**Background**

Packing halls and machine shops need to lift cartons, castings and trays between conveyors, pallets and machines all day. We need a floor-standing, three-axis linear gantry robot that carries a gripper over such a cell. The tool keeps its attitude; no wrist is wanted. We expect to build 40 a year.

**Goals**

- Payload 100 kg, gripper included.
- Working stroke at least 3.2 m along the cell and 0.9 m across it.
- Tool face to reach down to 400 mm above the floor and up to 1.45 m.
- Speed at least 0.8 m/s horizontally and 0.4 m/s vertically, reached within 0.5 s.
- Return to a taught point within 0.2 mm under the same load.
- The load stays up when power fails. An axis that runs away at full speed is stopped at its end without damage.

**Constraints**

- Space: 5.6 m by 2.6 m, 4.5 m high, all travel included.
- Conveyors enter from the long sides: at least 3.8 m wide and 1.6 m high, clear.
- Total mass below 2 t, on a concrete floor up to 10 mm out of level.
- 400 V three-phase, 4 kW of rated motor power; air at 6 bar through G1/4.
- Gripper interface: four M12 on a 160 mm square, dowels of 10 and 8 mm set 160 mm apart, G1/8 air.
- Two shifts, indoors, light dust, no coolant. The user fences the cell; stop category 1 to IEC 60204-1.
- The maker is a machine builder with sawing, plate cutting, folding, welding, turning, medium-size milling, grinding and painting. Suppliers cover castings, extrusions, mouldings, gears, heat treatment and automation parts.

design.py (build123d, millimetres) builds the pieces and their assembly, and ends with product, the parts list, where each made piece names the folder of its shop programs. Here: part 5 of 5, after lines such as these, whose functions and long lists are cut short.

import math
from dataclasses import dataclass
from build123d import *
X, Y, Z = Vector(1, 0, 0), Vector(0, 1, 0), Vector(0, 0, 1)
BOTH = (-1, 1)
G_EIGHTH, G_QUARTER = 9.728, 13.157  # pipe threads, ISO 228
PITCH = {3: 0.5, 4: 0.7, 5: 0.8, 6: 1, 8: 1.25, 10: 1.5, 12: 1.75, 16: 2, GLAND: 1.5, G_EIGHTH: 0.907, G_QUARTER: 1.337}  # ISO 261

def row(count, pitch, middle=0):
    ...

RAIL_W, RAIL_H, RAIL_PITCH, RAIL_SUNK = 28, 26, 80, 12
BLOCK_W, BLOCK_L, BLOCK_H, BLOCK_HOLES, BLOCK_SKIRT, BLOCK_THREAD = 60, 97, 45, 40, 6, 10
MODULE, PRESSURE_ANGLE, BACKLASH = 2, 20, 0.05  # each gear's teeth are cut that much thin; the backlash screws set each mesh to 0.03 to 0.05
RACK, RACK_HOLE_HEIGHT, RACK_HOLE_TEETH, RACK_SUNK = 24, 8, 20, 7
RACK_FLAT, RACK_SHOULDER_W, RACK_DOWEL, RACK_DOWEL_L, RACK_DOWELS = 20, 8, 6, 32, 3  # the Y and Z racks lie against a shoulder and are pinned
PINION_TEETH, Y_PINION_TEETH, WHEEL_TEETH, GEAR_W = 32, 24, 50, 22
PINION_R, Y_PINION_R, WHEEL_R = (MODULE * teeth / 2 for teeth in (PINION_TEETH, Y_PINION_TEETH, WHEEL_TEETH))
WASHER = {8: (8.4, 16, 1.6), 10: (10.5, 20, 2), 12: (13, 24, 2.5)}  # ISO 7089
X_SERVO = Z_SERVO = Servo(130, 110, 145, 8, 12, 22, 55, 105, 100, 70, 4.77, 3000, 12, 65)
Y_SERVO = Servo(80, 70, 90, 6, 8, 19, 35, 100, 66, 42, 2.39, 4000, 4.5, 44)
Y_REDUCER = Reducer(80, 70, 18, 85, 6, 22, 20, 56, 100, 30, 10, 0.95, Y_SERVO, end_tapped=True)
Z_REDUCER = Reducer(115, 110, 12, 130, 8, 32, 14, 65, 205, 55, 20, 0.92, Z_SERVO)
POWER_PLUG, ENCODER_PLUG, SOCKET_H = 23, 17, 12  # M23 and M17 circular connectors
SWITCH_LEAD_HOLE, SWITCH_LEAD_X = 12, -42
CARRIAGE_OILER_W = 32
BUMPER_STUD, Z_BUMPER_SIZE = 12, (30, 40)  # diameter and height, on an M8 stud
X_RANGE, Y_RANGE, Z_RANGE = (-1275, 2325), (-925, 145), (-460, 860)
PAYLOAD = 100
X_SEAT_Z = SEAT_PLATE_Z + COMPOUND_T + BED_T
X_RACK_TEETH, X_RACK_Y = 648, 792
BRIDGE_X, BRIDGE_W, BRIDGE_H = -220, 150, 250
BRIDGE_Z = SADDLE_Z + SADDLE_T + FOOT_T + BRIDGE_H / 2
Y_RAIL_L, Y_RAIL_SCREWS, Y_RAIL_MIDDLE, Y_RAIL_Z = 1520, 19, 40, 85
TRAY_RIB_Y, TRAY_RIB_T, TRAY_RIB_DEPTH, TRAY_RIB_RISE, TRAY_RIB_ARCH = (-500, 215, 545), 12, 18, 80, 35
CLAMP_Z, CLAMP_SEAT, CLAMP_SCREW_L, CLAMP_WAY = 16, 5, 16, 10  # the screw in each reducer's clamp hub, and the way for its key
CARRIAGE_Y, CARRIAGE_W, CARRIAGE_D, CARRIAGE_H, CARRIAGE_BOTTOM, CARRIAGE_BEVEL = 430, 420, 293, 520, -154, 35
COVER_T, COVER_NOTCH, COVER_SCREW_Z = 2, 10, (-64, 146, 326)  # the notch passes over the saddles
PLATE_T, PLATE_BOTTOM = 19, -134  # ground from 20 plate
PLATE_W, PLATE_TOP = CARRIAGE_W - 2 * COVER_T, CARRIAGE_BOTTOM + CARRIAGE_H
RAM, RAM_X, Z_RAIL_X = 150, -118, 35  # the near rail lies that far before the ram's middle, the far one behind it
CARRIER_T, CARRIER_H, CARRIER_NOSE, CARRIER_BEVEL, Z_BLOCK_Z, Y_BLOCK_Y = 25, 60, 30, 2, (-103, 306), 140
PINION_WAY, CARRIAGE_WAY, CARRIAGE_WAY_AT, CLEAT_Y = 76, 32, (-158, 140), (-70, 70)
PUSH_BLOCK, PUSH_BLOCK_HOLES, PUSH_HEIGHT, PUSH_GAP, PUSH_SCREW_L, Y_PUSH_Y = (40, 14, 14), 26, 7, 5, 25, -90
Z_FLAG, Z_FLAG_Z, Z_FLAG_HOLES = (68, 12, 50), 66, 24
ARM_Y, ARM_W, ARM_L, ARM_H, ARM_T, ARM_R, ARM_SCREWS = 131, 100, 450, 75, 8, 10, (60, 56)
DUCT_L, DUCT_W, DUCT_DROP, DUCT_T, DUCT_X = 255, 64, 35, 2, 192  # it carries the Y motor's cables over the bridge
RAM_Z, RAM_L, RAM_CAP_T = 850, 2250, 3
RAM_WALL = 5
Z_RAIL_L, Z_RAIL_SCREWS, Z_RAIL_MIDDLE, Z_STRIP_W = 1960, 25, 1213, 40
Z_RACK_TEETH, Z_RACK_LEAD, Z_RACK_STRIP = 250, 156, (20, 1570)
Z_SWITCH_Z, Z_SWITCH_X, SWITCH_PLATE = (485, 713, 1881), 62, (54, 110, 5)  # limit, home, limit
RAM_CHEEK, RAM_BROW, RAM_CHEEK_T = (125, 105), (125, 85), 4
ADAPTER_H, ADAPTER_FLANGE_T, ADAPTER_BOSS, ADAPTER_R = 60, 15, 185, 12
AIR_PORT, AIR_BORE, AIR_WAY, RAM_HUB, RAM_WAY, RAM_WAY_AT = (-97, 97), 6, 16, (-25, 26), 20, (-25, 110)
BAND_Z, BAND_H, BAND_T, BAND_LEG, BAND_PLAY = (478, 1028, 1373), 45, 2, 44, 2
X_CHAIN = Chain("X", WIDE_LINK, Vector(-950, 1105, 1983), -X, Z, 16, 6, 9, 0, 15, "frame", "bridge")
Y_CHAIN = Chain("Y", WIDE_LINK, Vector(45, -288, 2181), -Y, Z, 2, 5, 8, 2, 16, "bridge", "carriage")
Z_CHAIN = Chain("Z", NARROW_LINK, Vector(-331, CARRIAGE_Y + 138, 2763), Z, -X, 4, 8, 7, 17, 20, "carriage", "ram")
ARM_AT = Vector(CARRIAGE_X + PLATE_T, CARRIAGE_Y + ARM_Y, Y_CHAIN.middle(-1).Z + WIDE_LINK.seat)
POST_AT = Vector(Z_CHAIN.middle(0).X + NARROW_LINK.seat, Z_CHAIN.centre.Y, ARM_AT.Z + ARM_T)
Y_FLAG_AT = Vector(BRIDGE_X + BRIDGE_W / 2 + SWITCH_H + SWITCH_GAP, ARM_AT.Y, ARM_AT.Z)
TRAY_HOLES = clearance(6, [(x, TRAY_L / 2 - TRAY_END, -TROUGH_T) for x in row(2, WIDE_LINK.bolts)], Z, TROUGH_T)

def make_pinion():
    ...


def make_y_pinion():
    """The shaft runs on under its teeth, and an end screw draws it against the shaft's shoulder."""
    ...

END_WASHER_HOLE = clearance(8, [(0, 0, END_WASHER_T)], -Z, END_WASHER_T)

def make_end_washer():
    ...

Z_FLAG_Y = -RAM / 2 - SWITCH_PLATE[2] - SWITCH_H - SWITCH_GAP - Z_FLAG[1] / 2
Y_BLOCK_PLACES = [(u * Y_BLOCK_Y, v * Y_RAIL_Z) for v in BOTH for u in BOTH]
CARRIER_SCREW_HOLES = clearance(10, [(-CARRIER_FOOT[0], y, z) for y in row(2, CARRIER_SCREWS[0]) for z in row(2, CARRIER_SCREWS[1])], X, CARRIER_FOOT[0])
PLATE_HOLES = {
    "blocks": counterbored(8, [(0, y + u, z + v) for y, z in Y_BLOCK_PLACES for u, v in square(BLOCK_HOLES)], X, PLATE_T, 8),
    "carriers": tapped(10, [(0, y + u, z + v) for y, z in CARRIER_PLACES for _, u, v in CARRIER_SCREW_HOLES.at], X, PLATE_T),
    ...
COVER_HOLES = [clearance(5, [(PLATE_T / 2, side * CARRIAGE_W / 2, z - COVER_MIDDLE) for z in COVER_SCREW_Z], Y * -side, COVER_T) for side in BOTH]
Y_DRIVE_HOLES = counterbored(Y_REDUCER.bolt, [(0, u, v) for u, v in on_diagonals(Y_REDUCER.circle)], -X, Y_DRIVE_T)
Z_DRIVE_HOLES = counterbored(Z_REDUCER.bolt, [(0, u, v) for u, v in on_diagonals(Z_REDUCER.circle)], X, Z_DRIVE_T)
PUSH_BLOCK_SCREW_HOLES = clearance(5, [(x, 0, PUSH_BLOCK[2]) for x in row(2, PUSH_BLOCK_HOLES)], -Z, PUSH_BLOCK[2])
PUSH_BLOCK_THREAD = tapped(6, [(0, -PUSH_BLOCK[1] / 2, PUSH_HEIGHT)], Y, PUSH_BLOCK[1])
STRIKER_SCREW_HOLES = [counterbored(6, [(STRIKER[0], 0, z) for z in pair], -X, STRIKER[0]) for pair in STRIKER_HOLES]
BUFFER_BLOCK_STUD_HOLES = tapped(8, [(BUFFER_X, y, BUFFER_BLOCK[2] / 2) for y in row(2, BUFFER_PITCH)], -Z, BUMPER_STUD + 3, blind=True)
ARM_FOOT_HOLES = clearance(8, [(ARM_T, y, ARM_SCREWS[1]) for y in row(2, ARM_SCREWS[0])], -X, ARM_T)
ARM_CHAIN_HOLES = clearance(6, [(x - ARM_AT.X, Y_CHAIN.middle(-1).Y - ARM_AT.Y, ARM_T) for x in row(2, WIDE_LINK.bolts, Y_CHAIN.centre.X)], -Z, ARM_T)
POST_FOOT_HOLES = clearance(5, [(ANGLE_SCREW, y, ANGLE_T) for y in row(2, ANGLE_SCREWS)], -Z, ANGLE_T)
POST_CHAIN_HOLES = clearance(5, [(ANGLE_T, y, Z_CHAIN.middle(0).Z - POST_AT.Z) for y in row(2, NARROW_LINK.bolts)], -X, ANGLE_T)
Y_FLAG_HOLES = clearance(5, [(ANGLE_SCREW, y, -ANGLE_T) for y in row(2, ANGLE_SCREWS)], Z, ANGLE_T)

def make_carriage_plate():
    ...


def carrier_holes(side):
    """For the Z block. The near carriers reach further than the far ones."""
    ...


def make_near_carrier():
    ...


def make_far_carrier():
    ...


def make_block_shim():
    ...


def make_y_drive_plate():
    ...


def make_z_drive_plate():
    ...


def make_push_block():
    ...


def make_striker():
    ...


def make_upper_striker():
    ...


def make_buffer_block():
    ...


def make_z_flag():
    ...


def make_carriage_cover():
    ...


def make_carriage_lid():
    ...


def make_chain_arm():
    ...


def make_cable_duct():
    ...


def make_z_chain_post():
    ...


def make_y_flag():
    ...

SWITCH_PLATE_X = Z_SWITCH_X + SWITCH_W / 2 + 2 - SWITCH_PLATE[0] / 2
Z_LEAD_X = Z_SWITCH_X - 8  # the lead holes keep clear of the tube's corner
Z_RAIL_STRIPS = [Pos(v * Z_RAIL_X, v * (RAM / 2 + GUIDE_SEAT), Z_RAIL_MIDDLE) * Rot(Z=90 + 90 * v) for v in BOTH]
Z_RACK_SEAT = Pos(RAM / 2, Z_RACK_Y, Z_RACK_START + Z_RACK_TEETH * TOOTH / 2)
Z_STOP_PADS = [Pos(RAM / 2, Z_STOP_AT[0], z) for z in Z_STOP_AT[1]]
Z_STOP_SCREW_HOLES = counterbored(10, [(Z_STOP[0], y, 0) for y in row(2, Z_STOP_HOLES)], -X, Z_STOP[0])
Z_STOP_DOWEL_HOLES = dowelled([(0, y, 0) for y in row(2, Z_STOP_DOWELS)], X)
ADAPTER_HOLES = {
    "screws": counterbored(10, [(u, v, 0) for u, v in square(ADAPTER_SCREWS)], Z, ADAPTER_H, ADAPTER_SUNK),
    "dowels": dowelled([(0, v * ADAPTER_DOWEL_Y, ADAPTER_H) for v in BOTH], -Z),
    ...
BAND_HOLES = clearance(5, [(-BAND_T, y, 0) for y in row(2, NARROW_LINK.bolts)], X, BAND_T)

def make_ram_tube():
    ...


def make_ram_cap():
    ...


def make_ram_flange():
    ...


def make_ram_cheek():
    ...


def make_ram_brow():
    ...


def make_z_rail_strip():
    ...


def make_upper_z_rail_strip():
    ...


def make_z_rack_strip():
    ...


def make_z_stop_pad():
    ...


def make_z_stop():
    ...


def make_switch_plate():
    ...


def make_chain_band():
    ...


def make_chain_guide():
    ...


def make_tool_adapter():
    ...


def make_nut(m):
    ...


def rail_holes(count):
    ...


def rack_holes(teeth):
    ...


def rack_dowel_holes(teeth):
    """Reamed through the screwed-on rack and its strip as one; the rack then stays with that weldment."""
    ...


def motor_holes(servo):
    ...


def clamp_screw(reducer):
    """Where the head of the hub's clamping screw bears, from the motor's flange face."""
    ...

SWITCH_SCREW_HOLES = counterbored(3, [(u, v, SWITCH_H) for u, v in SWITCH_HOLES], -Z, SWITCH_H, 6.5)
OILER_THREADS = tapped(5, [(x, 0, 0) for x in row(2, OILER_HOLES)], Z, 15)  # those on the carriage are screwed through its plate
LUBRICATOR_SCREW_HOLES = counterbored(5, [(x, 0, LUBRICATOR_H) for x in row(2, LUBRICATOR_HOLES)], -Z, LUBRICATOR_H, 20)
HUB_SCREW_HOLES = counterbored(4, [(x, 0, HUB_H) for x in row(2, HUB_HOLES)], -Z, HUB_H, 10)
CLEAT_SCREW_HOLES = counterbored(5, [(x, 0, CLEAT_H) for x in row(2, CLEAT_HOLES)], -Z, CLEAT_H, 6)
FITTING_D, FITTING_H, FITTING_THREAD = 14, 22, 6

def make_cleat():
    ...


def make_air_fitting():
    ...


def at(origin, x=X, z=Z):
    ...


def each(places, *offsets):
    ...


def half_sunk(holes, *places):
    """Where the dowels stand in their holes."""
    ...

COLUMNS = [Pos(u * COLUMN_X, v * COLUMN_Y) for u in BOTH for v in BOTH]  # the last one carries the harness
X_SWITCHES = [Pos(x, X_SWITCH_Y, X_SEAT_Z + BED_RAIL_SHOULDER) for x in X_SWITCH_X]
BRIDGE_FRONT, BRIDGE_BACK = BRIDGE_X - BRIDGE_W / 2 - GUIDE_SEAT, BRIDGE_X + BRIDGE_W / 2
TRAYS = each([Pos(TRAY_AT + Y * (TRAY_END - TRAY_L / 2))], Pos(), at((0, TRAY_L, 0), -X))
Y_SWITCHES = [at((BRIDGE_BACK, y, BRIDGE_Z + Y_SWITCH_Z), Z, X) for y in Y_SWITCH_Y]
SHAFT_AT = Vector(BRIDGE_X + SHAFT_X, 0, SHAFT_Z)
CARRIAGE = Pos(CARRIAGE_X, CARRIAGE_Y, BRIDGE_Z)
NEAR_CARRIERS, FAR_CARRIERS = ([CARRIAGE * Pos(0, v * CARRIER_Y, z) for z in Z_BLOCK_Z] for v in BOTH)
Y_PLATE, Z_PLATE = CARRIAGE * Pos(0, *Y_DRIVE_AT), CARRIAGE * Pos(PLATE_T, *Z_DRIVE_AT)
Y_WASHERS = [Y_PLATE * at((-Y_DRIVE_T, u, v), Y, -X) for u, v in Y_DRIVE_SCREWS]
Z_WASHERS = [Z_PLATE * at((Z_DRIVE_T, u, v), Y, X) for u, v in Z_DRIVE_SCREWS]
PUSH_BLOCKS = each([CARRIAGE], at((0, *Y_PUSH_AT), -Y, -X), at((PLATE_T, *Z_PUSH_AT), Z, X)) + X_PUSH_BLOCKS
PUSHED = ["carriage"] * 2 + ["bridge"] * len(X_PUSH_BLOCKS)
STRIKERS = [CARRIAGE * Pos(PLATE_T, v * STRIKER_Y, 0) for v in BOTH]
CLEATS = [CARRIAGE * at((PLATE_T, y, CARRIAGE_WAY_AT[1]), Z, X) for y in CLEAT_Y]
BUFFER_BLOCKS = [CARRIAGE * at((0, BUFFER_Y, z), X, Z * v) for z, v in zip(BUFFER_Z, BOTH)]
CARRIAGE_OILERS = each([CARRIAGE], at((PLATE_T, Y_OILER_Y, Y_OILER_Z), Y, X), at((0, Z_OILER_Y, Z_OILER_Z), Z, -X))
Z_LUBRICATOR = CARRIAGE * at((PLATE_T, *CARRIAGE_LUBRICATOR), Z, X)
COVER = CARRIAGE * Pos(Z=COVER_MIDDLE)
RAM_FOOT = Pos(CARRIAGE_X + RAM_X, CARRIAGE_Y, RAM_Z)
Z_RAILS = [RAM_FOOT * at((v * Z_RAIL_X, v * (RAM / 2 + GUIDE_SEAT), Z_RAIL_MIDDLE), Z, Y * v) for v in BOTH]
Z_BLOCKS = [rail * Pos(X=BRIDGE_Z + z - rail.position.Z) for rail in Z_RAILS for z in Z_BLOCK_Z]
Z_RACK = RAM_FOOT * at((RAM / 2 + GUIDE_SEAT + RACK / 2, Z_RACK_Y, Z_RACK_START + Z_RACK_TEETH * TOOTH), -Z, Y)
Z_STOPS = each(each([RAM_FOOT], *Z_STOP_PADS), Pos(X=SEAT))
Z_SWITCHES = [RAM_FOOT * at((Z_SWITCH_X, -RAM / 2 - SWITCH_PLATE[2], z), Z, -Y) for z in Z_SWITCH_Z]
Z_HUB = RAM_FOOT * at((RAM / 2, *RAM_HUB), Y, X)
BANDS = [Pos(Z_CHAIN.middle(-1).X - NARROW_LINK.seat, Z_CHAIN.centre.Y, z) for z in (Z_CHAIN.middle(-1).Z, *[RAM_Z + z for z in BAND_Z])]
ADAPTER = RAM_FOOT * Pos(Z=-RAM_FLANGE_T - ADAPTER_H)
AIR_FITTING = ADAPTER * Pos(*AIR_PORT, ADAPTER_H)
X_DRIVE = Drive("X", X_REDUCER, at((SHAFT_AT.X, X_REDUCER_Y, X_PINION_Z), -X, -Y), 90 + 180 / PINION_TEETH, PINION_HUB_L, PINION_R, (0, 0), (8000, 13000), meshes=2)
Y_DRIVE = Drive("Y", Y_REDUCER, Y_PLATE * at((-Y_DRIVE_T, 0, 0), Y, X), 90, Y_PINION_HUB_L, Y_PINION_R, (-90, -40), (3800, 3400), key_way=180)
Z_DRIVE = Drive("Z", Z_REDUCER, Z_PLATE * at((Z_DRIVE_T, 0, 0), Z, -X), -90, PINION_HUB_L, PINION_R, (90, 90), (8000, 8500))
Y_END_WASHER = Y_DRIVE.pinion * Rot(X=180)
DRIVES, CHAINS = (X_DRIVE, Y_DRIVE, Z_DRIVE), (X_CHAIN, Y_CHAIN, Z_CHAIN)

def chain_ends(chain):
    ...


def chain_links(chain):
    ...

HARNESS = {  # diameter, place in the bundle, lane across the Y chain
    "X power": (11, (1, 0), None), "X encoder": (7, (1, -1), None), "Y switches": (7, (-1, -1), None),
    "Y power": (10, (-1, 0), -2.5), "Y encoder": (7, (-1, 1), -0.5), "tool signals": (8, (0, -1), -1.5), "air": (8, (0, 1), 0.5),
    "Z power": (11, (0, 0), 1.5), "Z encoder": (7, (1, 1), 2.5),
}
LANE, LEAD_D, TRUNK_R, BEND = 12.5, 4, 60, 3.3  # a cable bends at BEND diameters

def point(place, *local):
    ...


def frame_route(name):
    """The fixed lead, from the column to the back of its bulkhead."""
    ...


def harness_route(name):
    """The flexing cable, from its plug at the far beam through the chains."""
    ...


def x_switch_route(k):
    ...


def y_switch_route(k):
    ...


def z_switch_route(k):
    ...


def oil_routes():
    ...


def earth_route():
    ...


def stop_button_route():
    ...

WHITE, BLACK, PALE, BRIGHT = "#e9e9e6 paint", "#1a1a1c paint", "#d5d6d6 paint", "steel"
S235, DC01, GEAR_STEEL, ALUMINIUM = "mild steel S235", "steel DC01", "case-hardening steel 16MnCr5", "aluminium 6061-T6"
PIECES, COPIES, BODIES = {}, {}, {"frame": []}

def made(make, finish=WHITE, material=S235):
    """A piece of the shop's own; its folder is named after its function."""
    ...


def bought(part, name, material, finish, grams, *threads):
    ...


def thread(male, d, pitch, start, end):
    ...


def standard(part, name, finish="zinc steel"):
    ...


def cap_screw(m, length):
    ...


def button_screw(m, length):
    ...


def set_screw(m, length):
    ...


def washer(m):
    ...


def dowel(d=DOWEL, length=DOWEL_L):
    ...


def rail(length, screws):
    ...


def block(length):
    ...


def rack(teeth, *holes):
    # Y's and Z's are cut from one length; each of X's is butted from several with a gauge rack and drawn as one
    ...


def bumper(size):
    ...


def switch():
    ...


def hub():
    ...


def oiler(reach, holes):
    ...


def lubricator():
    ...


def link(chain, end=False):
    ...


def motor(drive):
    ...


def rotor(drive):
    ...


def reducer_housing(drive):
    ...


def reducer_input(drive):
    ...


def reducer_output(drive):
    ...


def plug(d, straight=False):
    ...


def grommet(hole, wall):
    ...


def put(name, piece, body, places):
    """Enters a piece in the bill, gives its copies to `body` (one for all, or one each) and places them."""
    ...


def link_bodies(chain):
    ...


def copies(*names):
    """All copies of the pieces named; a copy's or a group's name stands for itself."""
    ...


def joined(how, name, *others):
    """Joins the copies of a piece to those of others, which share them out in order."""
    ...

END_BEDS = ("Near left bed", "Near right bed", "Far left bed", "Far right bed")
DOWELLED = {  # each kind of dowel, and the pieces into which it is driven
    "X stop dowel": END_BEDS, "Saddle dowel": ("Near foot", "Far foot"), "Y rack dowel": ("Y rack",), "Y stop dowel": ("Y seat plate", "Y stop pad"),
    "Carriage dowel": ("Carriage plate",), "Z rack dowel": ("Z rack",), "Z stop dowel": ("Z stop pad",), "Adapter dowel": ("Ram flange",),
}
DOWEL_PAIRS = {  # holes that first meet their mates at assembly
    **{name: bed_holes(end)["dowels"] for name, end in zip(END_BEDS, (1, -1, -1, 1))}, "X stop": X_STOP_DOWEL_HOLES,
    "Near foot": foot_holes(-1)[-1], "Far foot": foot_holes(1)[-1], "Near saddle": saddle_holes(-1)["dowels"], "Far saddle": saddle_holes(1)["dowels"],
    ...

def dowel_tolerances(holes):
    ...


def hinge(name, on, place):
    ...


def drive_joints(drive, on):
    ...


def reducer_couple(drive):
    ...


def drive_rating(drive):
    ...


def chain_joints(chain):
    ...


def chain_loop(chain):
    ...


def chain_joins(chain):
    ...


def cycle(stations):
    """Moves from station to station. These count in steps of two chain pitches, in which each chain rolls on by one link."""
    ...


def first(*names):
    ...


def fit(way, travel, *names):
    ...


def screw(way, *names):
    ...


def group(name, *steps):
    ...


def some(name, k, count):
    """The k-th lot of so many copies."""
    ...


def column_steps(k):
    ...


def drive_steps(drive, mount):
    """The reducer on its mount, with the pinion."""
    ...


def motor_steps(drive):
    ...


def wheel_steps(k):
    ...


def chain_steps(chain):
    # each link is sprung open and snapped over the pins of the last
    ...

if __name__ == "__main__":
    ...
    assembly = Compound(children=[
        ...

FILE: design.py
        *put("Y chain end", link(Y_CHAIN, end=True), ["bridge", "carriage"], chain_ends(Y_CHAIN)),  # Y chain end
        *put("Y chain link", link(Y_CHAIN), link_bodies(Y_CHAIN), chain_links(Y_CHAIN)),  # Y chain link
        *put("Tray screw", cap_screw(6, 10), "bridge", TRAY_HOLES.seats(TRAYS[0])),  # Tray screw

        *put("Carriage plate", made(make_carriage_plate, PALE), "carriage", [CARRIAGE]),  # Carriage plate
        *put("Y block", block(Y_RAIL_L), "carriage", [at((BRIDGE_FRONT, CARRIAGE_Y + y, BRIDGE_Z + z), Y, -X) for y, z in Y_BLOCK_PLACES]),  # Y block
        *put("Y block screw", cap_screw(8, 20), "carriage", PLATE_HOLES["blocks"].seats(CARRIAGE)),  # Y block screw
        *put("Carriage dowel", dowel(), "carriage", half_sunk(PLATE_HOLES["dowels"], CARRIAGE)),  # Carriage dowel
        *put("Near carrier", made(make_near_carrier, "zinc steel"), "carriage", NEAR_CARRIERS),  # Near carrier
        *put("Far carrier", made(make_far_carrier, "zinc steel"), "carriage", FAR_CARRIERS),  # Far carrier
        *put("Carrier screw", cap_screw(10, 40), "carriage", CARRIER_SCREW_HOLES.seats(*NEAR_CARRIERS, *FAR_CARRIERS)),  # Carrier screw
        *put("Z block", block(Z_RAIL_L), "carriage", Z_BLOCKS),  # Z block
        *put("Block shim", made(make_block_shim, BRIGHT, DC01), "carriage", each(Z_BLOCKS, Pos(Z=BLOCK_H))),  # Block shim
        *put("Z block screw", cap_screw(8, 25), "carriage", carrier_holes(-1).seats(*NEAR_CARRIERS) + carrier_holes(1).seats(*FAR_CARRIERS)),  # Z block screw
        *put("Striker", made(make_striker, "blackened steel"), "carriage", STRIKERS),  # Striker
        *put("Upper striker", made(make_upper_striker, "blackened steel"), "carriage", STRIKERS),  # Upper striker
        *put("Striker screw", cap_screw(6, 25), "carriage", [seat for holes in STRIKER_SCREW_HOLES for seat in holes.seats(*STRIKERS)]),  # Striker screw
        *put("Buffer block", made(make_buffer_block, "blackened steel"), "carriage", BUFFER_BLOCKS),  # Buffer block
        *put("Buffer block screw", cap_screw(10, 25), "carriage", PLATE_HOLES["buffers"].seats(CARRIAGE)),  # Buffer block screw
        *put("Z bumper", bumper(Z_BUMPER_SIZE), "carriage", BUFFER_BLOCK_STUD_HOLES.seats(*BUFFER_BLOCKS)),  # Z bumper
        *put("Z flag", made(make_z_flag, "blackened steel"), "carriage", [CARRIAGE * Pos(0, Z_FLAG_Y, Z_FLAG_Z)]),  # Z flag
        *put("Z flag screw", cap_screw(5, 25), "carriage", PLATE_HOLES["flag"].seats(CARRIAGE)),  # Z flag screw
        *put("Carriage oiler", oiler(CARRIAGE_OILER_W, OILER_THREADS), "carriage", CARRIAGE_OILERS),  # Carriage oiler
        *put("Carriage oiler screw", cap_screw(5, 25), "carriage", PLATE_HOLES["Y oiler"].seats(CARRIAGE) + PLATE_HOLES["Z oiler"].seats(CARRIAGE)),  # Carriage oiler screw
        *put("Carriage lubricator", lubricator(), "carriage", [Z_LUBRICATOR]),  # Carriage lubricator
        *put("Carriage lubricator screw", cap_screw(5, 30), "carriage", LUBRICATOR_SCREW_HOLES.seats(Z_LUBRICATOR)),  # Carriage lubricator screw
        *put("Push block", made(make_push_block, "blackened steel"), PUSHED, PUSH_BLOCKS),  # Push block
        *put("Push block screw", cap_screw(5, 25), [body for body in PUSHED for _ in BOTH], PUSH_BLOCK_SCREW_HOLES.seats(*PUSH_BLOCKS)),  # Push block screw
        *put("Backlash screw", set_screw(6, PUSH_SCREW_L), PUSHED, each(PUSH_BLOCK_THREAD.seats(*PUSH_BLOCKS), Pos(Z=PUSH_SCREW_L - PUSH_BLOCK[1] - PUSH_GAP))),  # Backlash screw
        *put("Backlash nut", standard(make_nut(6), "ISO4032 M6", "blackened steel"), PUSHED, PUSH_BLOCK_THREAD.seats(*PUSH_BLOCKS)),  # Backlash nut
        *put("Y drive plate", made(make_y_drive_plate, "zinc steel"), "carriage", [Y_PLATE]),  # Y drive plate
        *put("Y drive washer", washer(8), "carriage", Y_WASHERS),  # Y drive washer
        *put("Y drive screw", cap_screw(8, 30), "carriage", each(Y_WASHERS, Pos(Z=WASHER[8][2]))),  # Y drive screw
        *put("Y reducer", reducer_housing(Y_DRIVE), "carriage", [Y_DRIVE.housing]),  # Y reducer
        *put("Y reducer screw", cap_screw(6, 16), "carriage", Y_DRIVE_HOLES.seats(Y_PLATE)),  # Y reducer screw
        *put("Y reducer input", reducer_input(Y_DRIVE), "Y rotor", [Y_DRIVE.input]),  # Y reducer input
        *put("Y clamp screw", cap_screw(5, CLAMP_SCREW_L), "Y rotor", [Y_DRIVE.input * clamp_screw(Y_REDUCER).location]),  # Y clamp screw
        *put("Y reducer output", reducer_output(Y_DRIVE), "Y pinion", [Y_DRIVE.output]),  # Y reducer output
        *put("Y pinion", made(make_y_pinion, BRIGHT, GEAR_STEEL), "Y pinion", [Y_DRIVE.pinion]),  # Y pinion
        *put("Y end washer", made(make_end_washer, "blackened steel"), "Y pinion", [Y_END_WASHER]),  # Y end washer
        *put("Y end screw", cap_screw(8, 20), "Y pinion", END_WASHER_HOLE.seats(Y_END_WASHER)),  # Y end screw
        *put("Y motor", motor(Y_DRIVE), "carriage", [Y_DRIVE.motor]),  # Y motor
        *put("Y rotor", rotor(Y_DRIVE), "Y rotor", [Y_DRIVE.motor]),  # Y rotor
        *put("Y motor screw", cap_screw(6, 20), "carriage", motor_holes(Y_SERVO).seats(Y_DRIVE.motor)),  # Y motor screw
        *put("Y power plug", plug(POWER_PLUG), "carriage", Y_DRIVE.plugs[:1]),  # Y power plug
        *put("Y encoder plug", plug(ENCODER_PLUG), "carriage", Y_DRIVE.plugs[1:]),  # Y encoder plug
        *put("Z drive plate", made(make_z_drive_plate, "zinc steel"), "carriage", [Z_PLATE]),  # Z drive plate
        *put("Z drive washer", washer(10), "carriage", Z_WASHERS),  # Z drive washer
        *put("Z drive screw", cap_screw(10, 35), "carriage", each(Z_WASHERS, Pos(Z=WASHER[10][2]))),  # Z drive screw
        *put("Z reducer", reducer_housing(Z_DRIVE), "carriage", [Z_DRIVE.housing]),  # Z reducer
        *put("Z reducer screw", cap_screw(8, 20), "carriage", Z_DRIVE_HOLES.seats(Z_PLATE)),  # Z reducer screw
        *put("Z reducer input", reducer_input(Z_DRIVE), "Z rotor", [Z_DRIVE.input]),  # Z reducer input
        *put("Z clamp screw", cap_screw(5, CLAMP_SCREW_L), "Z rotor", [Z_DRIVE.input * clamp_screw(Z_REDUCER).location]),  # Z clamp screw
        *put("Z reducer output", reducer_output(Z_DRIVE), "Z pinion", [Z_DRIVE.output]),  # Z reducer output
        *put("Z pinion", made(make_pinion, BRIGHT, GEAR_STEEL), "Z pinion", [Z_DRIVE.pinion]),  # Z pinion
        *put("Z set screw", set_screw(6, 8), "Z pinion", Z_DRIVE.set_screw_place(8)),  # Z set screw
        *put("Z motor", motor(Z_DRIVE), "carriage", [Z_DRIVE.motor]),  # Z motor
        *put("Z rotor", rotor(Z_DRIVE), "Z rotor", [Z_DRIVE.motor]),  # Z rotor
        *put("Z motor screw", cap_screw(8, 25), "carriage", motor_holes(Z_SERVO).seats(Z_DRIVE.motor)),  # Z motor screw
        *put("Z power plug", plug(POWER_PLUG), "carriage", Z_DRIVE.plugs[:1]),  # Z power plug
        *put("Z encoder plug", plug(ENCODER_PLUG), "carriage", Z_DRIVE.plugs[1:]),  # Z encoder plug
        *put("Chain arm", made(make_chain_arm), "carriage", [Pos(ARM_AT)]),  # Chain arm
        *put("Chain arm screw", cap_screw(8, 20), "carriage", ARM_FOOT_HOLES.seats(Pos(ARM_AT))),  # Chain arm screw
        *put("Cable duct", made(make_cable_duct, WHITE, DC01), "carriage", [Pos(ARM_AT + Vector(DUCT_X, ARM_W / 2))]),  # Cable duct
        *put("Cable cleat", bought(make_cleat(), "split cable cleat for 7 and 10 mm", "PP", "black plastic", 20), "carriage", CLEATS),  # Cable cleat
        *put("Cleat screw", cap_screw(5, 45), "carriage", CLEAT_SCREW_HOLES.seats(*CLEATS)),  # Cleat screw
        *put("Carriage grommet", grommet(CARRIAGE_WAY, PLATE_T), "carriage", [CARRIAGE * at((PLATE_T, *CARRIAGE_WAY_AT), Y, X)]),  # Carriage grommet
        *put("Y chain screw", cap_screw(6, 16), "carriage", ARM_CHAIN_HOLES.seats(Pos(ARM_AT))),  # Y chain screw
        *put("Y flag", made(make_y_flag, "zinc steel"), "carriage", [Pos(Y_FLAG_AT)]),  # Y flag
        *put("Y flag screw", cap_screw(5, 10), "carriage", Y_FLAG_HOLES.seats(Pos(Y_FLAG_AT))),  # Y flag screw
        *put("Z chain post", made(make_z_chain_post, "zinc steel"), "carriage", [Pos(POST_AT)]),  # Z chain post
        *put("Post screw", cap_screw(5, 10), "carriage", POST_FOOT_HOLES.seats(Pos(POST_AT))),  # Post screw
        *put("Z chain screw", cap_screw(5, 12), "carriage", POST_CHAIN_HOLES.seats(Pos(POST_AT))),  # Z chain screw
        *put("Z chain end", link(Z_CHAIN, end=True), ["carriage", "ram"], chain_ends(Z_CHAIN)),  # Z chain end
        *put("Z chain link", link(Z_CHAIN), link_bodies(Z_CHAIN), chain_links(Z_CHAIN)),  # Z chain link
        *put("Carriage cover", made(make_carriage_cover, WHITE, DC01), "carriage", [COVER]),  # Carriage cover
        *put("Carriage lid", made(make_carriage_lid, WHITE, DC01), "carriage", each([CARRIAGE], Pos(Z=CARRIAGE_BOTTOM), Pos(Z=PLATE_TOP - COVER_T))),  # Carriage lid
        *put("Cover screw", button_screw(5, 10), "carriage", [seat for holes in COVER_HOLES for seat in holes.seats(COVER)]),  # Cover screw

        *put("Ram tube", made(make_ram_tube), "ram", [RAM_FOOT]),  # Ram tube
        *put("Ram cap", made(make_ram_cap), "ram", [RAM_FOOT * Pos(Z=RAM_L)]),  # Ram cap
        *put("Ram flange", made(make_ram_flange), "ram", [RAM_FOOT]),  # Ram flange
        *put("Ram cheek", made(make_ram_cheek), "ram", [RAM_FOOT * Pos(Y=y) for y in row(2, RAM + RAM_CHEEK_T)]),  # Ram cheek
        *put("Ram brow", made(make_ram_brow), "ram", [RAM_FOOT * Pos(X=-(RAM + RAM_CHEEK_T) / 2)]),  # Ram brow
        *put("Z rail strip", made(make_z_rail_strip), "ram", each([RAM_FOOT], *Z_RAIL_STRIPS)),  # Z rail strip
        *put("Upper Z rail strip", made(make_upper_z_rail_strip), "ram", each([RAM_FOOT], *Z_RAIL_STRIPS)),  # Upper Z rail strip
        *put("Z rack strip", made(make_z_rack_strip), "ram", [RAM_FOOT * Z_RACK_SEAT]),  # Z rack strip
        *put("Z stop pad", made(make_z_stop_pad), "ram", each([RAM_FOOT], *Z_STOP_PADS)),  # Z stop pad
        *put("Switch plate", made(make_switch_plate), "ram", [RAM_FOOT * Pos(SWITCH_PLATE_X, -RAM / 2, z) for z in Z_SWITCH_Z]),  # Switch plate
        *put("Chain band", made(make_chain_band, WHITE, DC01), "ram", BANDS),  # Chain band
        *put("Chain guide", made(make_chain_guide, WHITE, DC01), "ram", [Pos(BANDS[0].position.X + BAND_LEG, Z_CHAIN.centre.Y, RAM_Z)]),  # Chain guide
        *put("Band screw", button_screw(5, 10), "ram", BAND_HOLES.seats(BANDS[0])),  # Band screw
        *put("Z rail", rail(Z_RAIL_L, Z_RAIL_SCREWS), "ram", Z_RAILS),  # Z rail
        *put("Z rail screw", cap_screw(8, 25), "ram", rail_holes(Z_RAIL_SCREWS).seats(*Z_RAILS)),  # Z rail screw
        *put("Z rack", rack(Z_RACK_TEETH, rack_dowel_holes(Z_RACK_TEETH)), "ram", [Z_RACK]),  # Z rack
        *put("Z rack screw", cap_screw(6, 25), "ram", rack_holes(Z_RACK_TEETH).seats(Z_RACK)),  # Z rack screw
        *put("Z rack dowel", dowel(RACK_DOWEL, RACK_DOWEL_L), "ram", each(rack_dowel_holes(Z_RACK_TEETH).seats(Z_RACK), Pos(Z=-RACK_DOWEL_L))),  # Z rack dowel
        *put("Lower Z stop", made(make_z_stop, "zinc steel"), "ram", Z_STOPS[:1]),  # Lower Z stop
        *put("Upper Z stop", made(make_z_stop, "blackened steel"), "ram", Z_STOPS[1:]),  # Upper Z stop
        *put("Z stop dowel", dowel(), "ram", half_sunk(Z_STOP_DOWEL_HOLES, *Z_STOPS)),  # Z stop dowel
        *put("Z stop screw", cap_screw(10, 25), "ram", Z_STOP_SCREW_HOLES.seats(*Z_STOPS)),  # Z stop screw
        *put("Z switch", switch(), "ram", Z_SWITCHES),  # Z switch
        *put("Z lead grommet", grommet(SWITCH_LEAD_HOLE, SWITCH_PLATE[2] + RAM_WALL), "ram", each(Z_SWITCHES, Pos(SWITCH_LEAD_X, Z_SWITCH_X - Z_LEAD_X))),  # Z lead grommet
        *put("Ram grommet", grommet(RAM_WAY, RAM_WALL), "ram", [RAM_FOOT * at((RAM / 2, *RAM_WAY_AT), Y, X)]),  # Ram grommet
        *put("Z switch screw", cap_screw(3, 12), "ram", SWITCH_SCREW_HOLES.seats(*Z_SWITCHES)),  # Z switch screw
        *put("Z hub", hub(), "ram", [Z_HUB]),  # Z hub
        *put("Z hub screw", cap_screw(4, 25), "ram", HUB_SCREW_HOLES.seats(Z_HUB)),  # Z hub screw
        *put("Air fitting", bought(make_air_fitting(), "push-in fitting for 8 mm hose, G1/8 with sealing ring, 10 bar", "brass", "nickel", 14, thread(True, G_EIGHTH, PITCH[G_EIGHTH], (0, 0, 0), (0, 0, -FITTING_THREAD))), "ram", [AIR_FITTING]),  # Air fitting
        *put("Tool adapter", made(make_tool_adapter, "#1a1a1c anodised", ALUMINIUM), "ram", [ADAPTER]),  # Tool adapter
        *put("Adapter dowel", dowel(), "ram", half_sunk(ADAPTER_HOLES["dowels"], ADAPTER)),  # Adapter dowel
        *put("Adapter screw", cap_screw(10, 50), "ram", ADAPTER_HOLES["screws"].seats(ADAPTER)),  # Adapter screw
    ])

    product = {
        "name": "Four-column three-axis gantry robot",
        "yearly": 40,
        "pieces": PIECES,
        "bodies": BODIES,
        "joins": [  # welds are MAG fillets on plate and tube, and TIG on thin sheet
            *[[tube, f"{end}-{k + 1}", "weld"] for k, tube in enumerate(copies("Column tube", "Harness column tube")) for end in ("Base plate", "Column cap")],
            *[[gusset, tube, "weld"] for k, tube in enumerate(copies("Column tube", "Harness column tube")) for gusset in some("Gusset", k, 4)],
            *joined("weld", "Gusset", "Base plate"),
            *joined("weld", "Anchor washer", "Base plate"),
            *joined("weld", "Cross beam", "Near beam", "Far beam"),
            *[[f"Frame plate-{k + 1}", ("Near beam-1", "Far beam-1")[k % 2], "weld"] for k in range(4)],
            *joined("weld", "Frame plate", "Cross beam"),
            *[[f"Corner plate-{k + 1}", beam, "weld"] for k in range(4) for beam in (("Near beam-1", "Far beam-1")[k // 2], f"Cross beam-{1 + (k in (1, 2))}")],
            *[[cap, other, "weld"] for cap, other in zip(copies("Beam cap"), copies("Near beam", "Near beam", "Cap lug"))],
            *joined("weld", "Near seat plate", "Near beam"),
            *joined("weld", "Far seat plate", "Far beam"),
            *joined("glue", "Near bedding", "Near seat plate", "Near left bed", "Middle bed-1", "Near right bed"),
            *joined("glue", "Far bedding", "Far seat plate", "Far left bed", "Middle bed-2", "Far right bed"),
            *joined("weld", "Trough rib", "Far beam", "Trough"),
            *joined("press", "Box nut", "Column box"),
            *[join for name in ("Bridge diaphragm", "Y seat plate", "Y stop pad", "Near foot", "Far foot", "Near nose", "Far nose", "Near cheek", "Far cheek", "Bearing pad", "Bracket pad", "Tray rib")
              for join in joined("weld", name, "Bridge tube")],
            *joined("weld", "Y seat plate", "Y rack strip"),
            *joined("weld", "Near cheek", "Near nose", "Near foot"),
            *joined("weld", "Far cheek", "Far nose"),
            *joined("weld", "Near nose", "Near foot"),
            *joined("weld", "Far nose", "Far foot"),
            *[[f"Tray rib-{k + 1}", f"Tray-{1 + (y > 0)}", "weld"] for k, y in enumerate(TRAY_RIB_Y)],
            # Dowels are a light drive fit in reamed holes, and a blind hole at one end of each keeps it in
            *[[pin, seat, "press"] for name, seats in DOWELLED.items() for k, seat in enumerate(copies(*seats)) for pin in some(name, k, len(COPIES[name]) // len(copies(*seats)))],
            *joined("weld", "Gear guard lid", "Gear guard"),
            *joined("weld", "Shaft stub", "Shaft tube"),
            *joined("clamp", "Shaft coupling", "Shaft stub", "Wheel shaft"),
            *joined("press", "Bearing inner ring", "Wheel shaft"),
            *[[f"{a} reducer input-1", f"{a} rotor-1", "clamp"] for a in "XYZ"],
            *joined("weld", "Carriage lid", "Carriage cover"),
            *joined("weld", "Cable duct", "Chain arm"),
            *[join for name in ("Ram cap", "Ram flange", "Ram cheek", "Ram brow", "Z rail strip", "Upper Z rail strip", "Z rack strip", "Z stop pad", "Switch plate", "Chain band", "Chain guide")
              for join in joined("weld", name, "Ram tube")],
            *joined("weld", "Chain guide", *COPIES["Chain band"][1:]),
            *joined("weld", "Ram cheek", "Ram flange"),
            *joined("weld", "Ram brow", "Ram flange"),
            *chain_joins(Y_CHAIN), *chain_joins(Z_CHAIN),  # the links that never reach the bend have the same snap pins as the rest
        ],
        "joints": [
            {"name": "X", "type": "slide", "on": "frame", "moves": "bridge", "at": [BRIDGE_X, 0, X_SEAT_Z + RAIL_H / 2], "axis": list(X), "range": list(X_RANGE)},
            {"name": "Y", "type": "slide", "on": "bridge", "moves": "carriage", "at": [BRIDGE_FRONT - RAIL_H / 2, CARRIAGE_Y, BRIDGE_Z], "axis": list(Y), "range": list(Y_RANGE)},
            {"name": "Z", "type": "slide", "on": "carriage", "moves": "ram", "at": list(point(CARRIAGE, RAM_X, 0, sum(Z_BLOCK_Z) / 2)), "axis": list(Z), "range": list(Z_RANGE)},
            hinge("X wheels", "bridge", at(SHAFT_AT, X, Y)),
            *drive_joints(X_DRIVE, "bridge"), *drive_joints(Y_DRIVE, "carriage"), *drive_joints(Z_DRIVE, "carriage"),
            *[joint for chain in CHAINS for joint in chain_joints(chain)],
        ],
        "loops": [chain_loop(chain) for chain in CHAINS],

        "couples": [
            {"follows": "X wheels", "drive": "X", "ratio": 180 / math.pi / WHEEL_R, "between": ["X wheel-2", "X rack-2"]},  # the near wheel runs in its rack likewise
            {"follows": "X pinion", "drive": "X wheels", "ratio": WHEEL_TEETH / PINION_TEETH, "between": ["X pinion-1", "X wheel-2"]},
            {"follows": "Y pinion", "drive": "Y", "ratio": 180 / math.pi / Y_PINION_R, "between": ["Y pinion-1", "Y rack-1"]},
            {"follows": "Z pinion", "drive": "Z", "ratio": 180 / math.pi / PINION_R, "between": ["Z pinion-1", "Z rack-1"]},
            *[reducer_couple(drive) for drive in DRIVES],
        ],
        "drives": [drive_rating(drive) for drive in DRIVES],
        "tools": [{"on": "Tool adapter-1", "at": list(ADAPTER.position), "payload_kg": PAYLOAD}],
        # Electrics. The cabinet stands apart; its leads end at the two sockets of the column box, power below and signals above.
        # Fixed leads run from there to the sockets in the far beam, where the cables that flex in the chains plug in.
        # 400 V three-phase with earth -> isolator and 16 A breaker -> contactor -> three servo drives with braking resistors -> power socket:
        #   X motor, 1.5 kW, 4.5 A rated, 13.5 A peak: drive of 15 A peak, "X power", 4 x 1.5 mm2 and a pair for the brake, shielded
        #   Y motor, 1 kW, 3.2 A rated, 9.6 A peak: drive of 10 A peak, "Y power", 4 x 1 mm2 and a pair for the brake, shielded
        #   Z motor, 1.5 kW, 4.5 A rated, 13.5 A peak: drive of 15 A peak, "Z power", 4 x 1.5 mm2 and a pair for the brake, shielded
        #   the fourth core of each earths its motor and so its link; a lead of 2.5 mm2 goes from the socket to the frame's earth screw
        # 24 V, 6 A, fused, from the cabinet's supply:
        #   X, Y and Z brakes, 0.8, 0.5 and 0.8 A, spring-applied: each drive's brake output, by its power cable
        #   X limit and slow-down switches, 10 mA each: drive inputs, by their own leads down the column
        #   Y limit and slow-down switches: drive inputs, by the Y hub and "Y switches"
        #   Z switches, and the tool's valves and sensors, 2 A: controller inputs and outputs, by the Z hub and "tool signals"
        #   stop button, two NC contacts: safety relay, stop category 1 (IEC 60204-1). Its instant contacts make the drives brake at peak force, within 90 mm from 1 m/s;
        #     after 0.3 s its delayed contacts drop the brakes, the safe-torque-off inputs and the contactor. In a power cut the brakes alone stop X and Y within 150 mm.
        # 5 V, 0.2 A from each drive: its motor's absolute encoder, by "X encoder", "Y encoder" and "Z encoder"
        # Air, 6 bar: shut-off valve on the column -> "air" -> the G1/8 port in the tool adapter. The lubricators have their own cells.
        # The racks run open: the robot works inside the user's fence, whose door switch is wired in series with the stop button.
        # Each cable is tied to the combs at both ends of each chain; the ties, and the plugs at the hubs, are left out
        "cables": [
            *[{"d": d, "finish": "#27384d rubber" if name == "air" else "black rubber", "through": route(name)} for route in (frame_route, harness_route) for name, (d, _, _) in HARNESS.items()],
            *[{"d": LEAD_D, "finish": "black rubber", "through": route(k)} for route, switches in ((x_switch_route, X_SWITCHES), (y_switch_route, Y_SWITCHES), (z_switch_route, Z_SWITCHES)) for k in range(len(switches))],
            {"d": LEAD_D, "finish": "black rubber", "through": stop_button_route()},
            {"d": LEAD_D, "finish": "#8fae2a plastic", "through": earth_route()},
            *[{"d": LEAD_D, "finish": "grey plastic", "through": route} for route in oil_routes()],
        ],
        "order": [  # every screw in a tapped hole is set with medium threadlocker, but for the earth screw and those that have a lock nut
            *[column_steps(k) for k in range(len(COLUMNS))],
            first(*[f"@column {k + 1}" for k in range(len(COLUMNS))]),
            fit(-Z, 50, "Jack nut"), screw(-Z, "Jack screw"),
            group("top frame", first("Near beam"), fit(Y, 50, "Cross beam"), fit(Y, 50, "Far beam"), fit(Z, 150, "Corner plate"), fit(-Z, 50, "Frame plate"),
                  fit(Z, 50, "Near seat plate", "Far seat plate"), fit(Z, 200, *some("Beam cap", 0, 2)), fit(Y, 50, "Trough rib"), fit(Z, 150, "Trough-1"), fit(Z, 150, "Trough-2"),
                  fit(-Z, 40, "Beam grommet")),
            fit(Z, 200, "@top frame"), fit(-Z, 120, "Cap bolt"),
            # The six beds are jacked level and in line, and the two rows parallel within 0.04, before the epoxy goes in
            fit(Z, 50, "Middle bed", *END_BEDS), screw(Z, "Bed screw"), {"put": copies("Near bedding", "Far bedding"), "in_place": "poured"},
            fit(Z, 50, "X rail", "X rack"), screw(Z, "X rail screw"), *[screw(Y * -v, *some("X rack screw", k, X_RACK_TEETH // RACK_HOLE_TEETH)) for k, v in enumerate(BOTH)],
            fit(Z, 50, "X switch", "X lead grommet"), screw(Z, "X switch screw"), fit(X, 3000, "X block"),
            fit(Z, 30, "X stop dowel"), fit(Z, 100, "X stop"), screw(Z, "X stop screw"), fit(X, 30, "X bumper-1", "X bumper-3"), fit(-X, 30, "X bumper-2", "X bumper-4"),
            # The fixed leads are drawn in through the far beam's open ends; the column's mouth lies a hand's length inside
            fit(Y, 30, "Beam power socket", "Beam signal socket", "Air union"),
            *[group(f"beam cap {k + 1}", first(f"Beam cap-{k + 3}"), fit(X * -u, 30, f"Cap lug-{k + 1}")) for k, u in enumerate(BOTH)],
            fit(-X, 80, "@beam cap 1"), fit(X, 80, "@beam cap 2"), screw(Y, "Beam cap screw"),

            drive_steps(X_DRIVE, "Reducer bracket"), wheel_steps(0), wheel_steps(1), group("guard", first("Gear guard"), fit(Z, 20, "Gear guard lid")),
            group("cross-shaft", first("Shaft tube"), fit(-Y, 50, "Shaft stub-1"), fit(Y, 50, "Shaft stub-2"), fit(-Y, 60, "Shaft coupling-1"), fit(Y, 60, "Shaft coupling-2"),
                  fit(-Y, 60, "@wheel 1"), fit(Y, 60, "@wheel 2")),
            # Each diaphragm is dressed to the tube's bore and welded along its four sides through the far end, the inner one first
            group("bridge", first("Bridge tube"), *[fit(Y, 200, plate) for plate in COPIES["Bridge diaphragm"]], fit(-Z, 50, "Near foot", "Far foot"), fit(Z, 300, "Near nose", "Far nose"),
                  fit(-X, 50, "Near cheek-1", "Far cheek-1"), fit(X, 50, "Near cheek-2", "Far cheek-2"), fit(-X, 50, "Y seat plate", "Y stop pad"), fit(-X, 50, "Y rack strip"),
                  fit(X, 50, "Bearing pad", "Bracket pad"), fit(-Z, 150, "Tray rib"), fit(Z, 100, "Tray-1"), fit(Z, 100, "Tray-2"),
                  fit(-Z, 30, "Saddle dowel"), fit(-Z, 50, "Near saddle", "Far saddle"), screw(-Z, "Saddle screw"),
                  fit(X, 30, *COPIES["Push block"][2:]), screw(X, *COPIES["Push block screw"][4:]), fit(-Z, 250, "@cross-shaft"), fit(X, 30, "Housing washer"), fit(X, 140, "Housing screw"),
                  fit(-Z, 50, "X flag"), screw(-Z, "X flag screw"), fit(-Z, 50, "X oiler", "X lubricator"), screw(Y, *some("X oiler screw", 0, 2)), screw(-Y, *some("X oiler screw", 1, 2)),
                  screw(-Z, "X lubricator screw"), fit(-X, 50, "Y rail", "Y rack"), screw(-X, "Y rail screw", "Y rack screw"), fit(-X, 50, "Y rack dowel", "Y stop dowel"),
                  fit(X, 40, "Y switch", "Y hub"), screw(X, "Y switch screw", "Y hub screw")),
            # The bridge is lowered in slings onto its blocks, which find their places on the rails before their screws are tightened
            fit(Z, 300, "@bridge"), fit(Z, 300, "X block screw"),
            {"put": ["@X drive"], "path": [list(Z * 2.25 * MODULE), list(X * 400)]}, fit(X, 30, "Reducer bracket washer"), fit(X, 100, "Reducer bracket screw"),
            screw(Z, *COPIES["Backlash screw"][2:]), fit(Z, 15, *COPIES["Backlash nut"][2:]), fit(Z, 250, "@guard"), screw(X, "Guard screw"),
            *motor_steps(X_DRIVE),

            fit(-Y, 1500, "Y block"),
            group("carriage", first("Carriage plate"), fit(-X, 30, "Carriage dowel"), fit(-X, 50, "Buffer block", "Z flag", "Push block-1", "Carriage oiler-2"),
                  screw(X, "Buffer block screw", "Z flag screw"), fit(X, 50, "Striker", "Upper striker", "Push block-2", "Carriage oiler-1", "Cable cleat", "Carriage grommet"),
                  screw(X, "Striker screw", "Cleat screw", *some("Push block screw", 1, 2), *some("Carriage oiler screw", 1, 2)), screw(-X, *some("Push block screw", 0, 2), *some("Carriage oiler screw", 0, 2)),
                  fit(-Z, 30, *some("Z bumper", 0, 2)), fit(Z, 30, *some("Z bumper", 1, 2))),
            fit(-X, 100, "@carriage"), screw(-X, "Y block screw"), fit(-X, 50, "Near carrier", "Far carrier"), fit(-X, 200, "Carrier screw"),
            fit(-X, 100, "Y stop"), fit(-X, 100, "Y stop screw"), fit(Y, 13, *some("Y bumper", 0, 2)), fit(-Y, 15, *some("Y bumper", 1, 2)),
            drive_steps(Y_DRIVE, "Y drive plate"), fit(-X, 200, "@Y drive"), fit(-X, 150, "Y drive washer"), fit(-X, 150, "Y drive screw"), screw(-Z, "Backlash screw-1"), fit(-Z, 15, "Backlash nut-1"),
            *motor_steps(Y_DRIVE),

            group("ram", first("Ram tube"), fit(Z, 30, "Ram cap"), fit(-Z, 30, "Ram flange"), fit(-Y, 60, "Ram cheek-1", "Z rail strip-1", "Upper Z rail strip-1", "Switch plate"),
                  fit(Y, 60, "Ram cheek-2", "Z rail strip-2", "Upper Z rail strip-2", "Chain band"), fit(Y, 120, "Chain guide"), fit(-X, 60, "Ram brow"), fit(X, 60, "Z rack strip", "Z stop pad"),
                  fit(-Y, 50, "Z rail-1", "Z switch", "Z lead grommet"), fit(Y, 50, "Z rail-2"), screw(-Y, *some("Z rail screw", 0, Z_RAIL_SCREWS), "Z switch screw"), screw(Y, *some("Z rail screw", 1, Z_RAIL_SCREWS)),
                  fit(Z, RAM_L, "Z block-1", "Z block-3"), fit(Z, RAM_L, "Z block-2", "Z block-4"),
                  fit(X, 30, "Z stop dowel"), fit(X, 50, "Z rack", "Lower Z stop", "Upper Z stop", "Z hub", "Ram grommet"), screw(X, "Z rack screw", "Z stop screw", "Z hub screw"), fit(X, 50, "Z rack dowel"),
                  fit(-Z, 30, "Adapter dowel"), fit(-Z, 30, "Tool adapter"), screw(-Z, "Adapter screw"), fit(Z, 30, "Air fitting")),
            # A hoist holds the ram until its motor, with the brake closed, is clamped on
            fit(-X, 350, "@ram"), fit(-Z, 80, *COPIES["Block shim"][::2]), fit(Z, 80, *COPIES["Block shim"][1::2]),
            screw(-Y, *some("Z block screw", 0, 8)), screw(Y, *some("Z block screw", 1, 8)),
            drive_steps(Z_DRIVE, "Z drive plate"), fit(X, 150, "@Z drive"), fit(X, 250, "Z drive washer"), fit(X, 250, "Z drive screw"), screw(Y, "Backlash screw-2"), fit(Y, 15, "Backlash nut-2"),
            *motor_steps(Z_DRIVE),

            fit(X, 60, "Carriage lubricator"), screw(X, "Carriage lubricator screw"),
            group("arm", first("Chain arm"), fit(Y, 30, "Cable duct"), fit(-Z, 30, "Y flag"), screw(-Z, "Y flag screw"), fit(Z, 30, "Z chain post"), screw(Z, "Post screw")),
            fit(Y, 150, "@arm"), screw(X, "Chain arm screw"),
            *chain_steps(X_CHAIN), screw(-Z, "Trough screw"), fit(Y, 150, "X chain bracket"), screw(Y, "Chain bracket screw"), screw(Z, "X chain screw"),
            *chain_steps(Y_CHAIN), screw(-Z, "Tray screw"), screw(Z, "Y chain screw"),
            *chain_steps(Z_CHAIN), screw(X, "Z chain screw"), screw(-X, "Band screw"), fit(Y, 30, "Beam power plug", "Beam signal plug"),
            group("box", first("Column box"), fit(-Y, 10, *some("Box nut", 0, 4)), fit(-X, 10, *COPIES["Box nut"][4:]), fit(X, 30, "Power socket", "Signal socket"), screw(X, "Panel socket screw")),
            fit(Y, 50, "@box"), fit(Y, 50, "Air valve"), fit(Y, 200, "Box screw", "Air valve screw"), fit(Y, 200, "Column grommet", "Earth lug"), fit(Y, 200, "Earth washer"), fit(Y, 200, "Earth screw"),
            fit(X, 60, "Stop button"), fit(-X, 60, "Stop button nut"), fit(Y, 200, "Column box cover"), screw(Y, "Box cover screw"),
            group("cover", first("Carriage cover"), fit(-Z, 20, "Carriage lid-1"), fit(Z, 20, "Carriage lid-2")),
            fit(-X, 350, "@cover"), screw(-Y, *some("Cover screw", 0, 3)), screw(Y, *some("Cover screw", 1, 3)),
        ],
        # Pick at the left, lift, carry across the frame, set down, return
        "show": cycle([(-4, 0, 0), (-4, 0, -3), (-4, 0, 0), (2, -3, 3), (8, -5, 0), (8, -5, -3), (8, -5, 0), (0, 0, 0)]),
        "tolerances": {name: dowel_tolerances(holes) for name, holes in DOWEL_PAIRS.items()},
        "stands": False,
        "mounted": COPIES["Base plate"],  # the anchor studs, their nuts and the levelling screws go with the floor and are left out
        "spec": {"grams": 1570000, "volts": 400, "watts": 4000, "mates": [["Tool adapter-1", "G1/8"], ["Air valve-1", "G1/4"]],
                 "loads": [{"on": "Tool adapter-1", "newtons": 10 * PAYLOAD, "way": list(-Z), "at": list(ADAPTER.position)}],
                 "flows": [{"of": "air", "bar": 6, "in": list(point(AIR_FITTING, 0, 0, FITTING_H - 1)), "out": list(point(AIR_FITTING, 0, 0, 1 - ADAPTER_FLANGE_T)), "bore": AIR_BORE}]},
    }
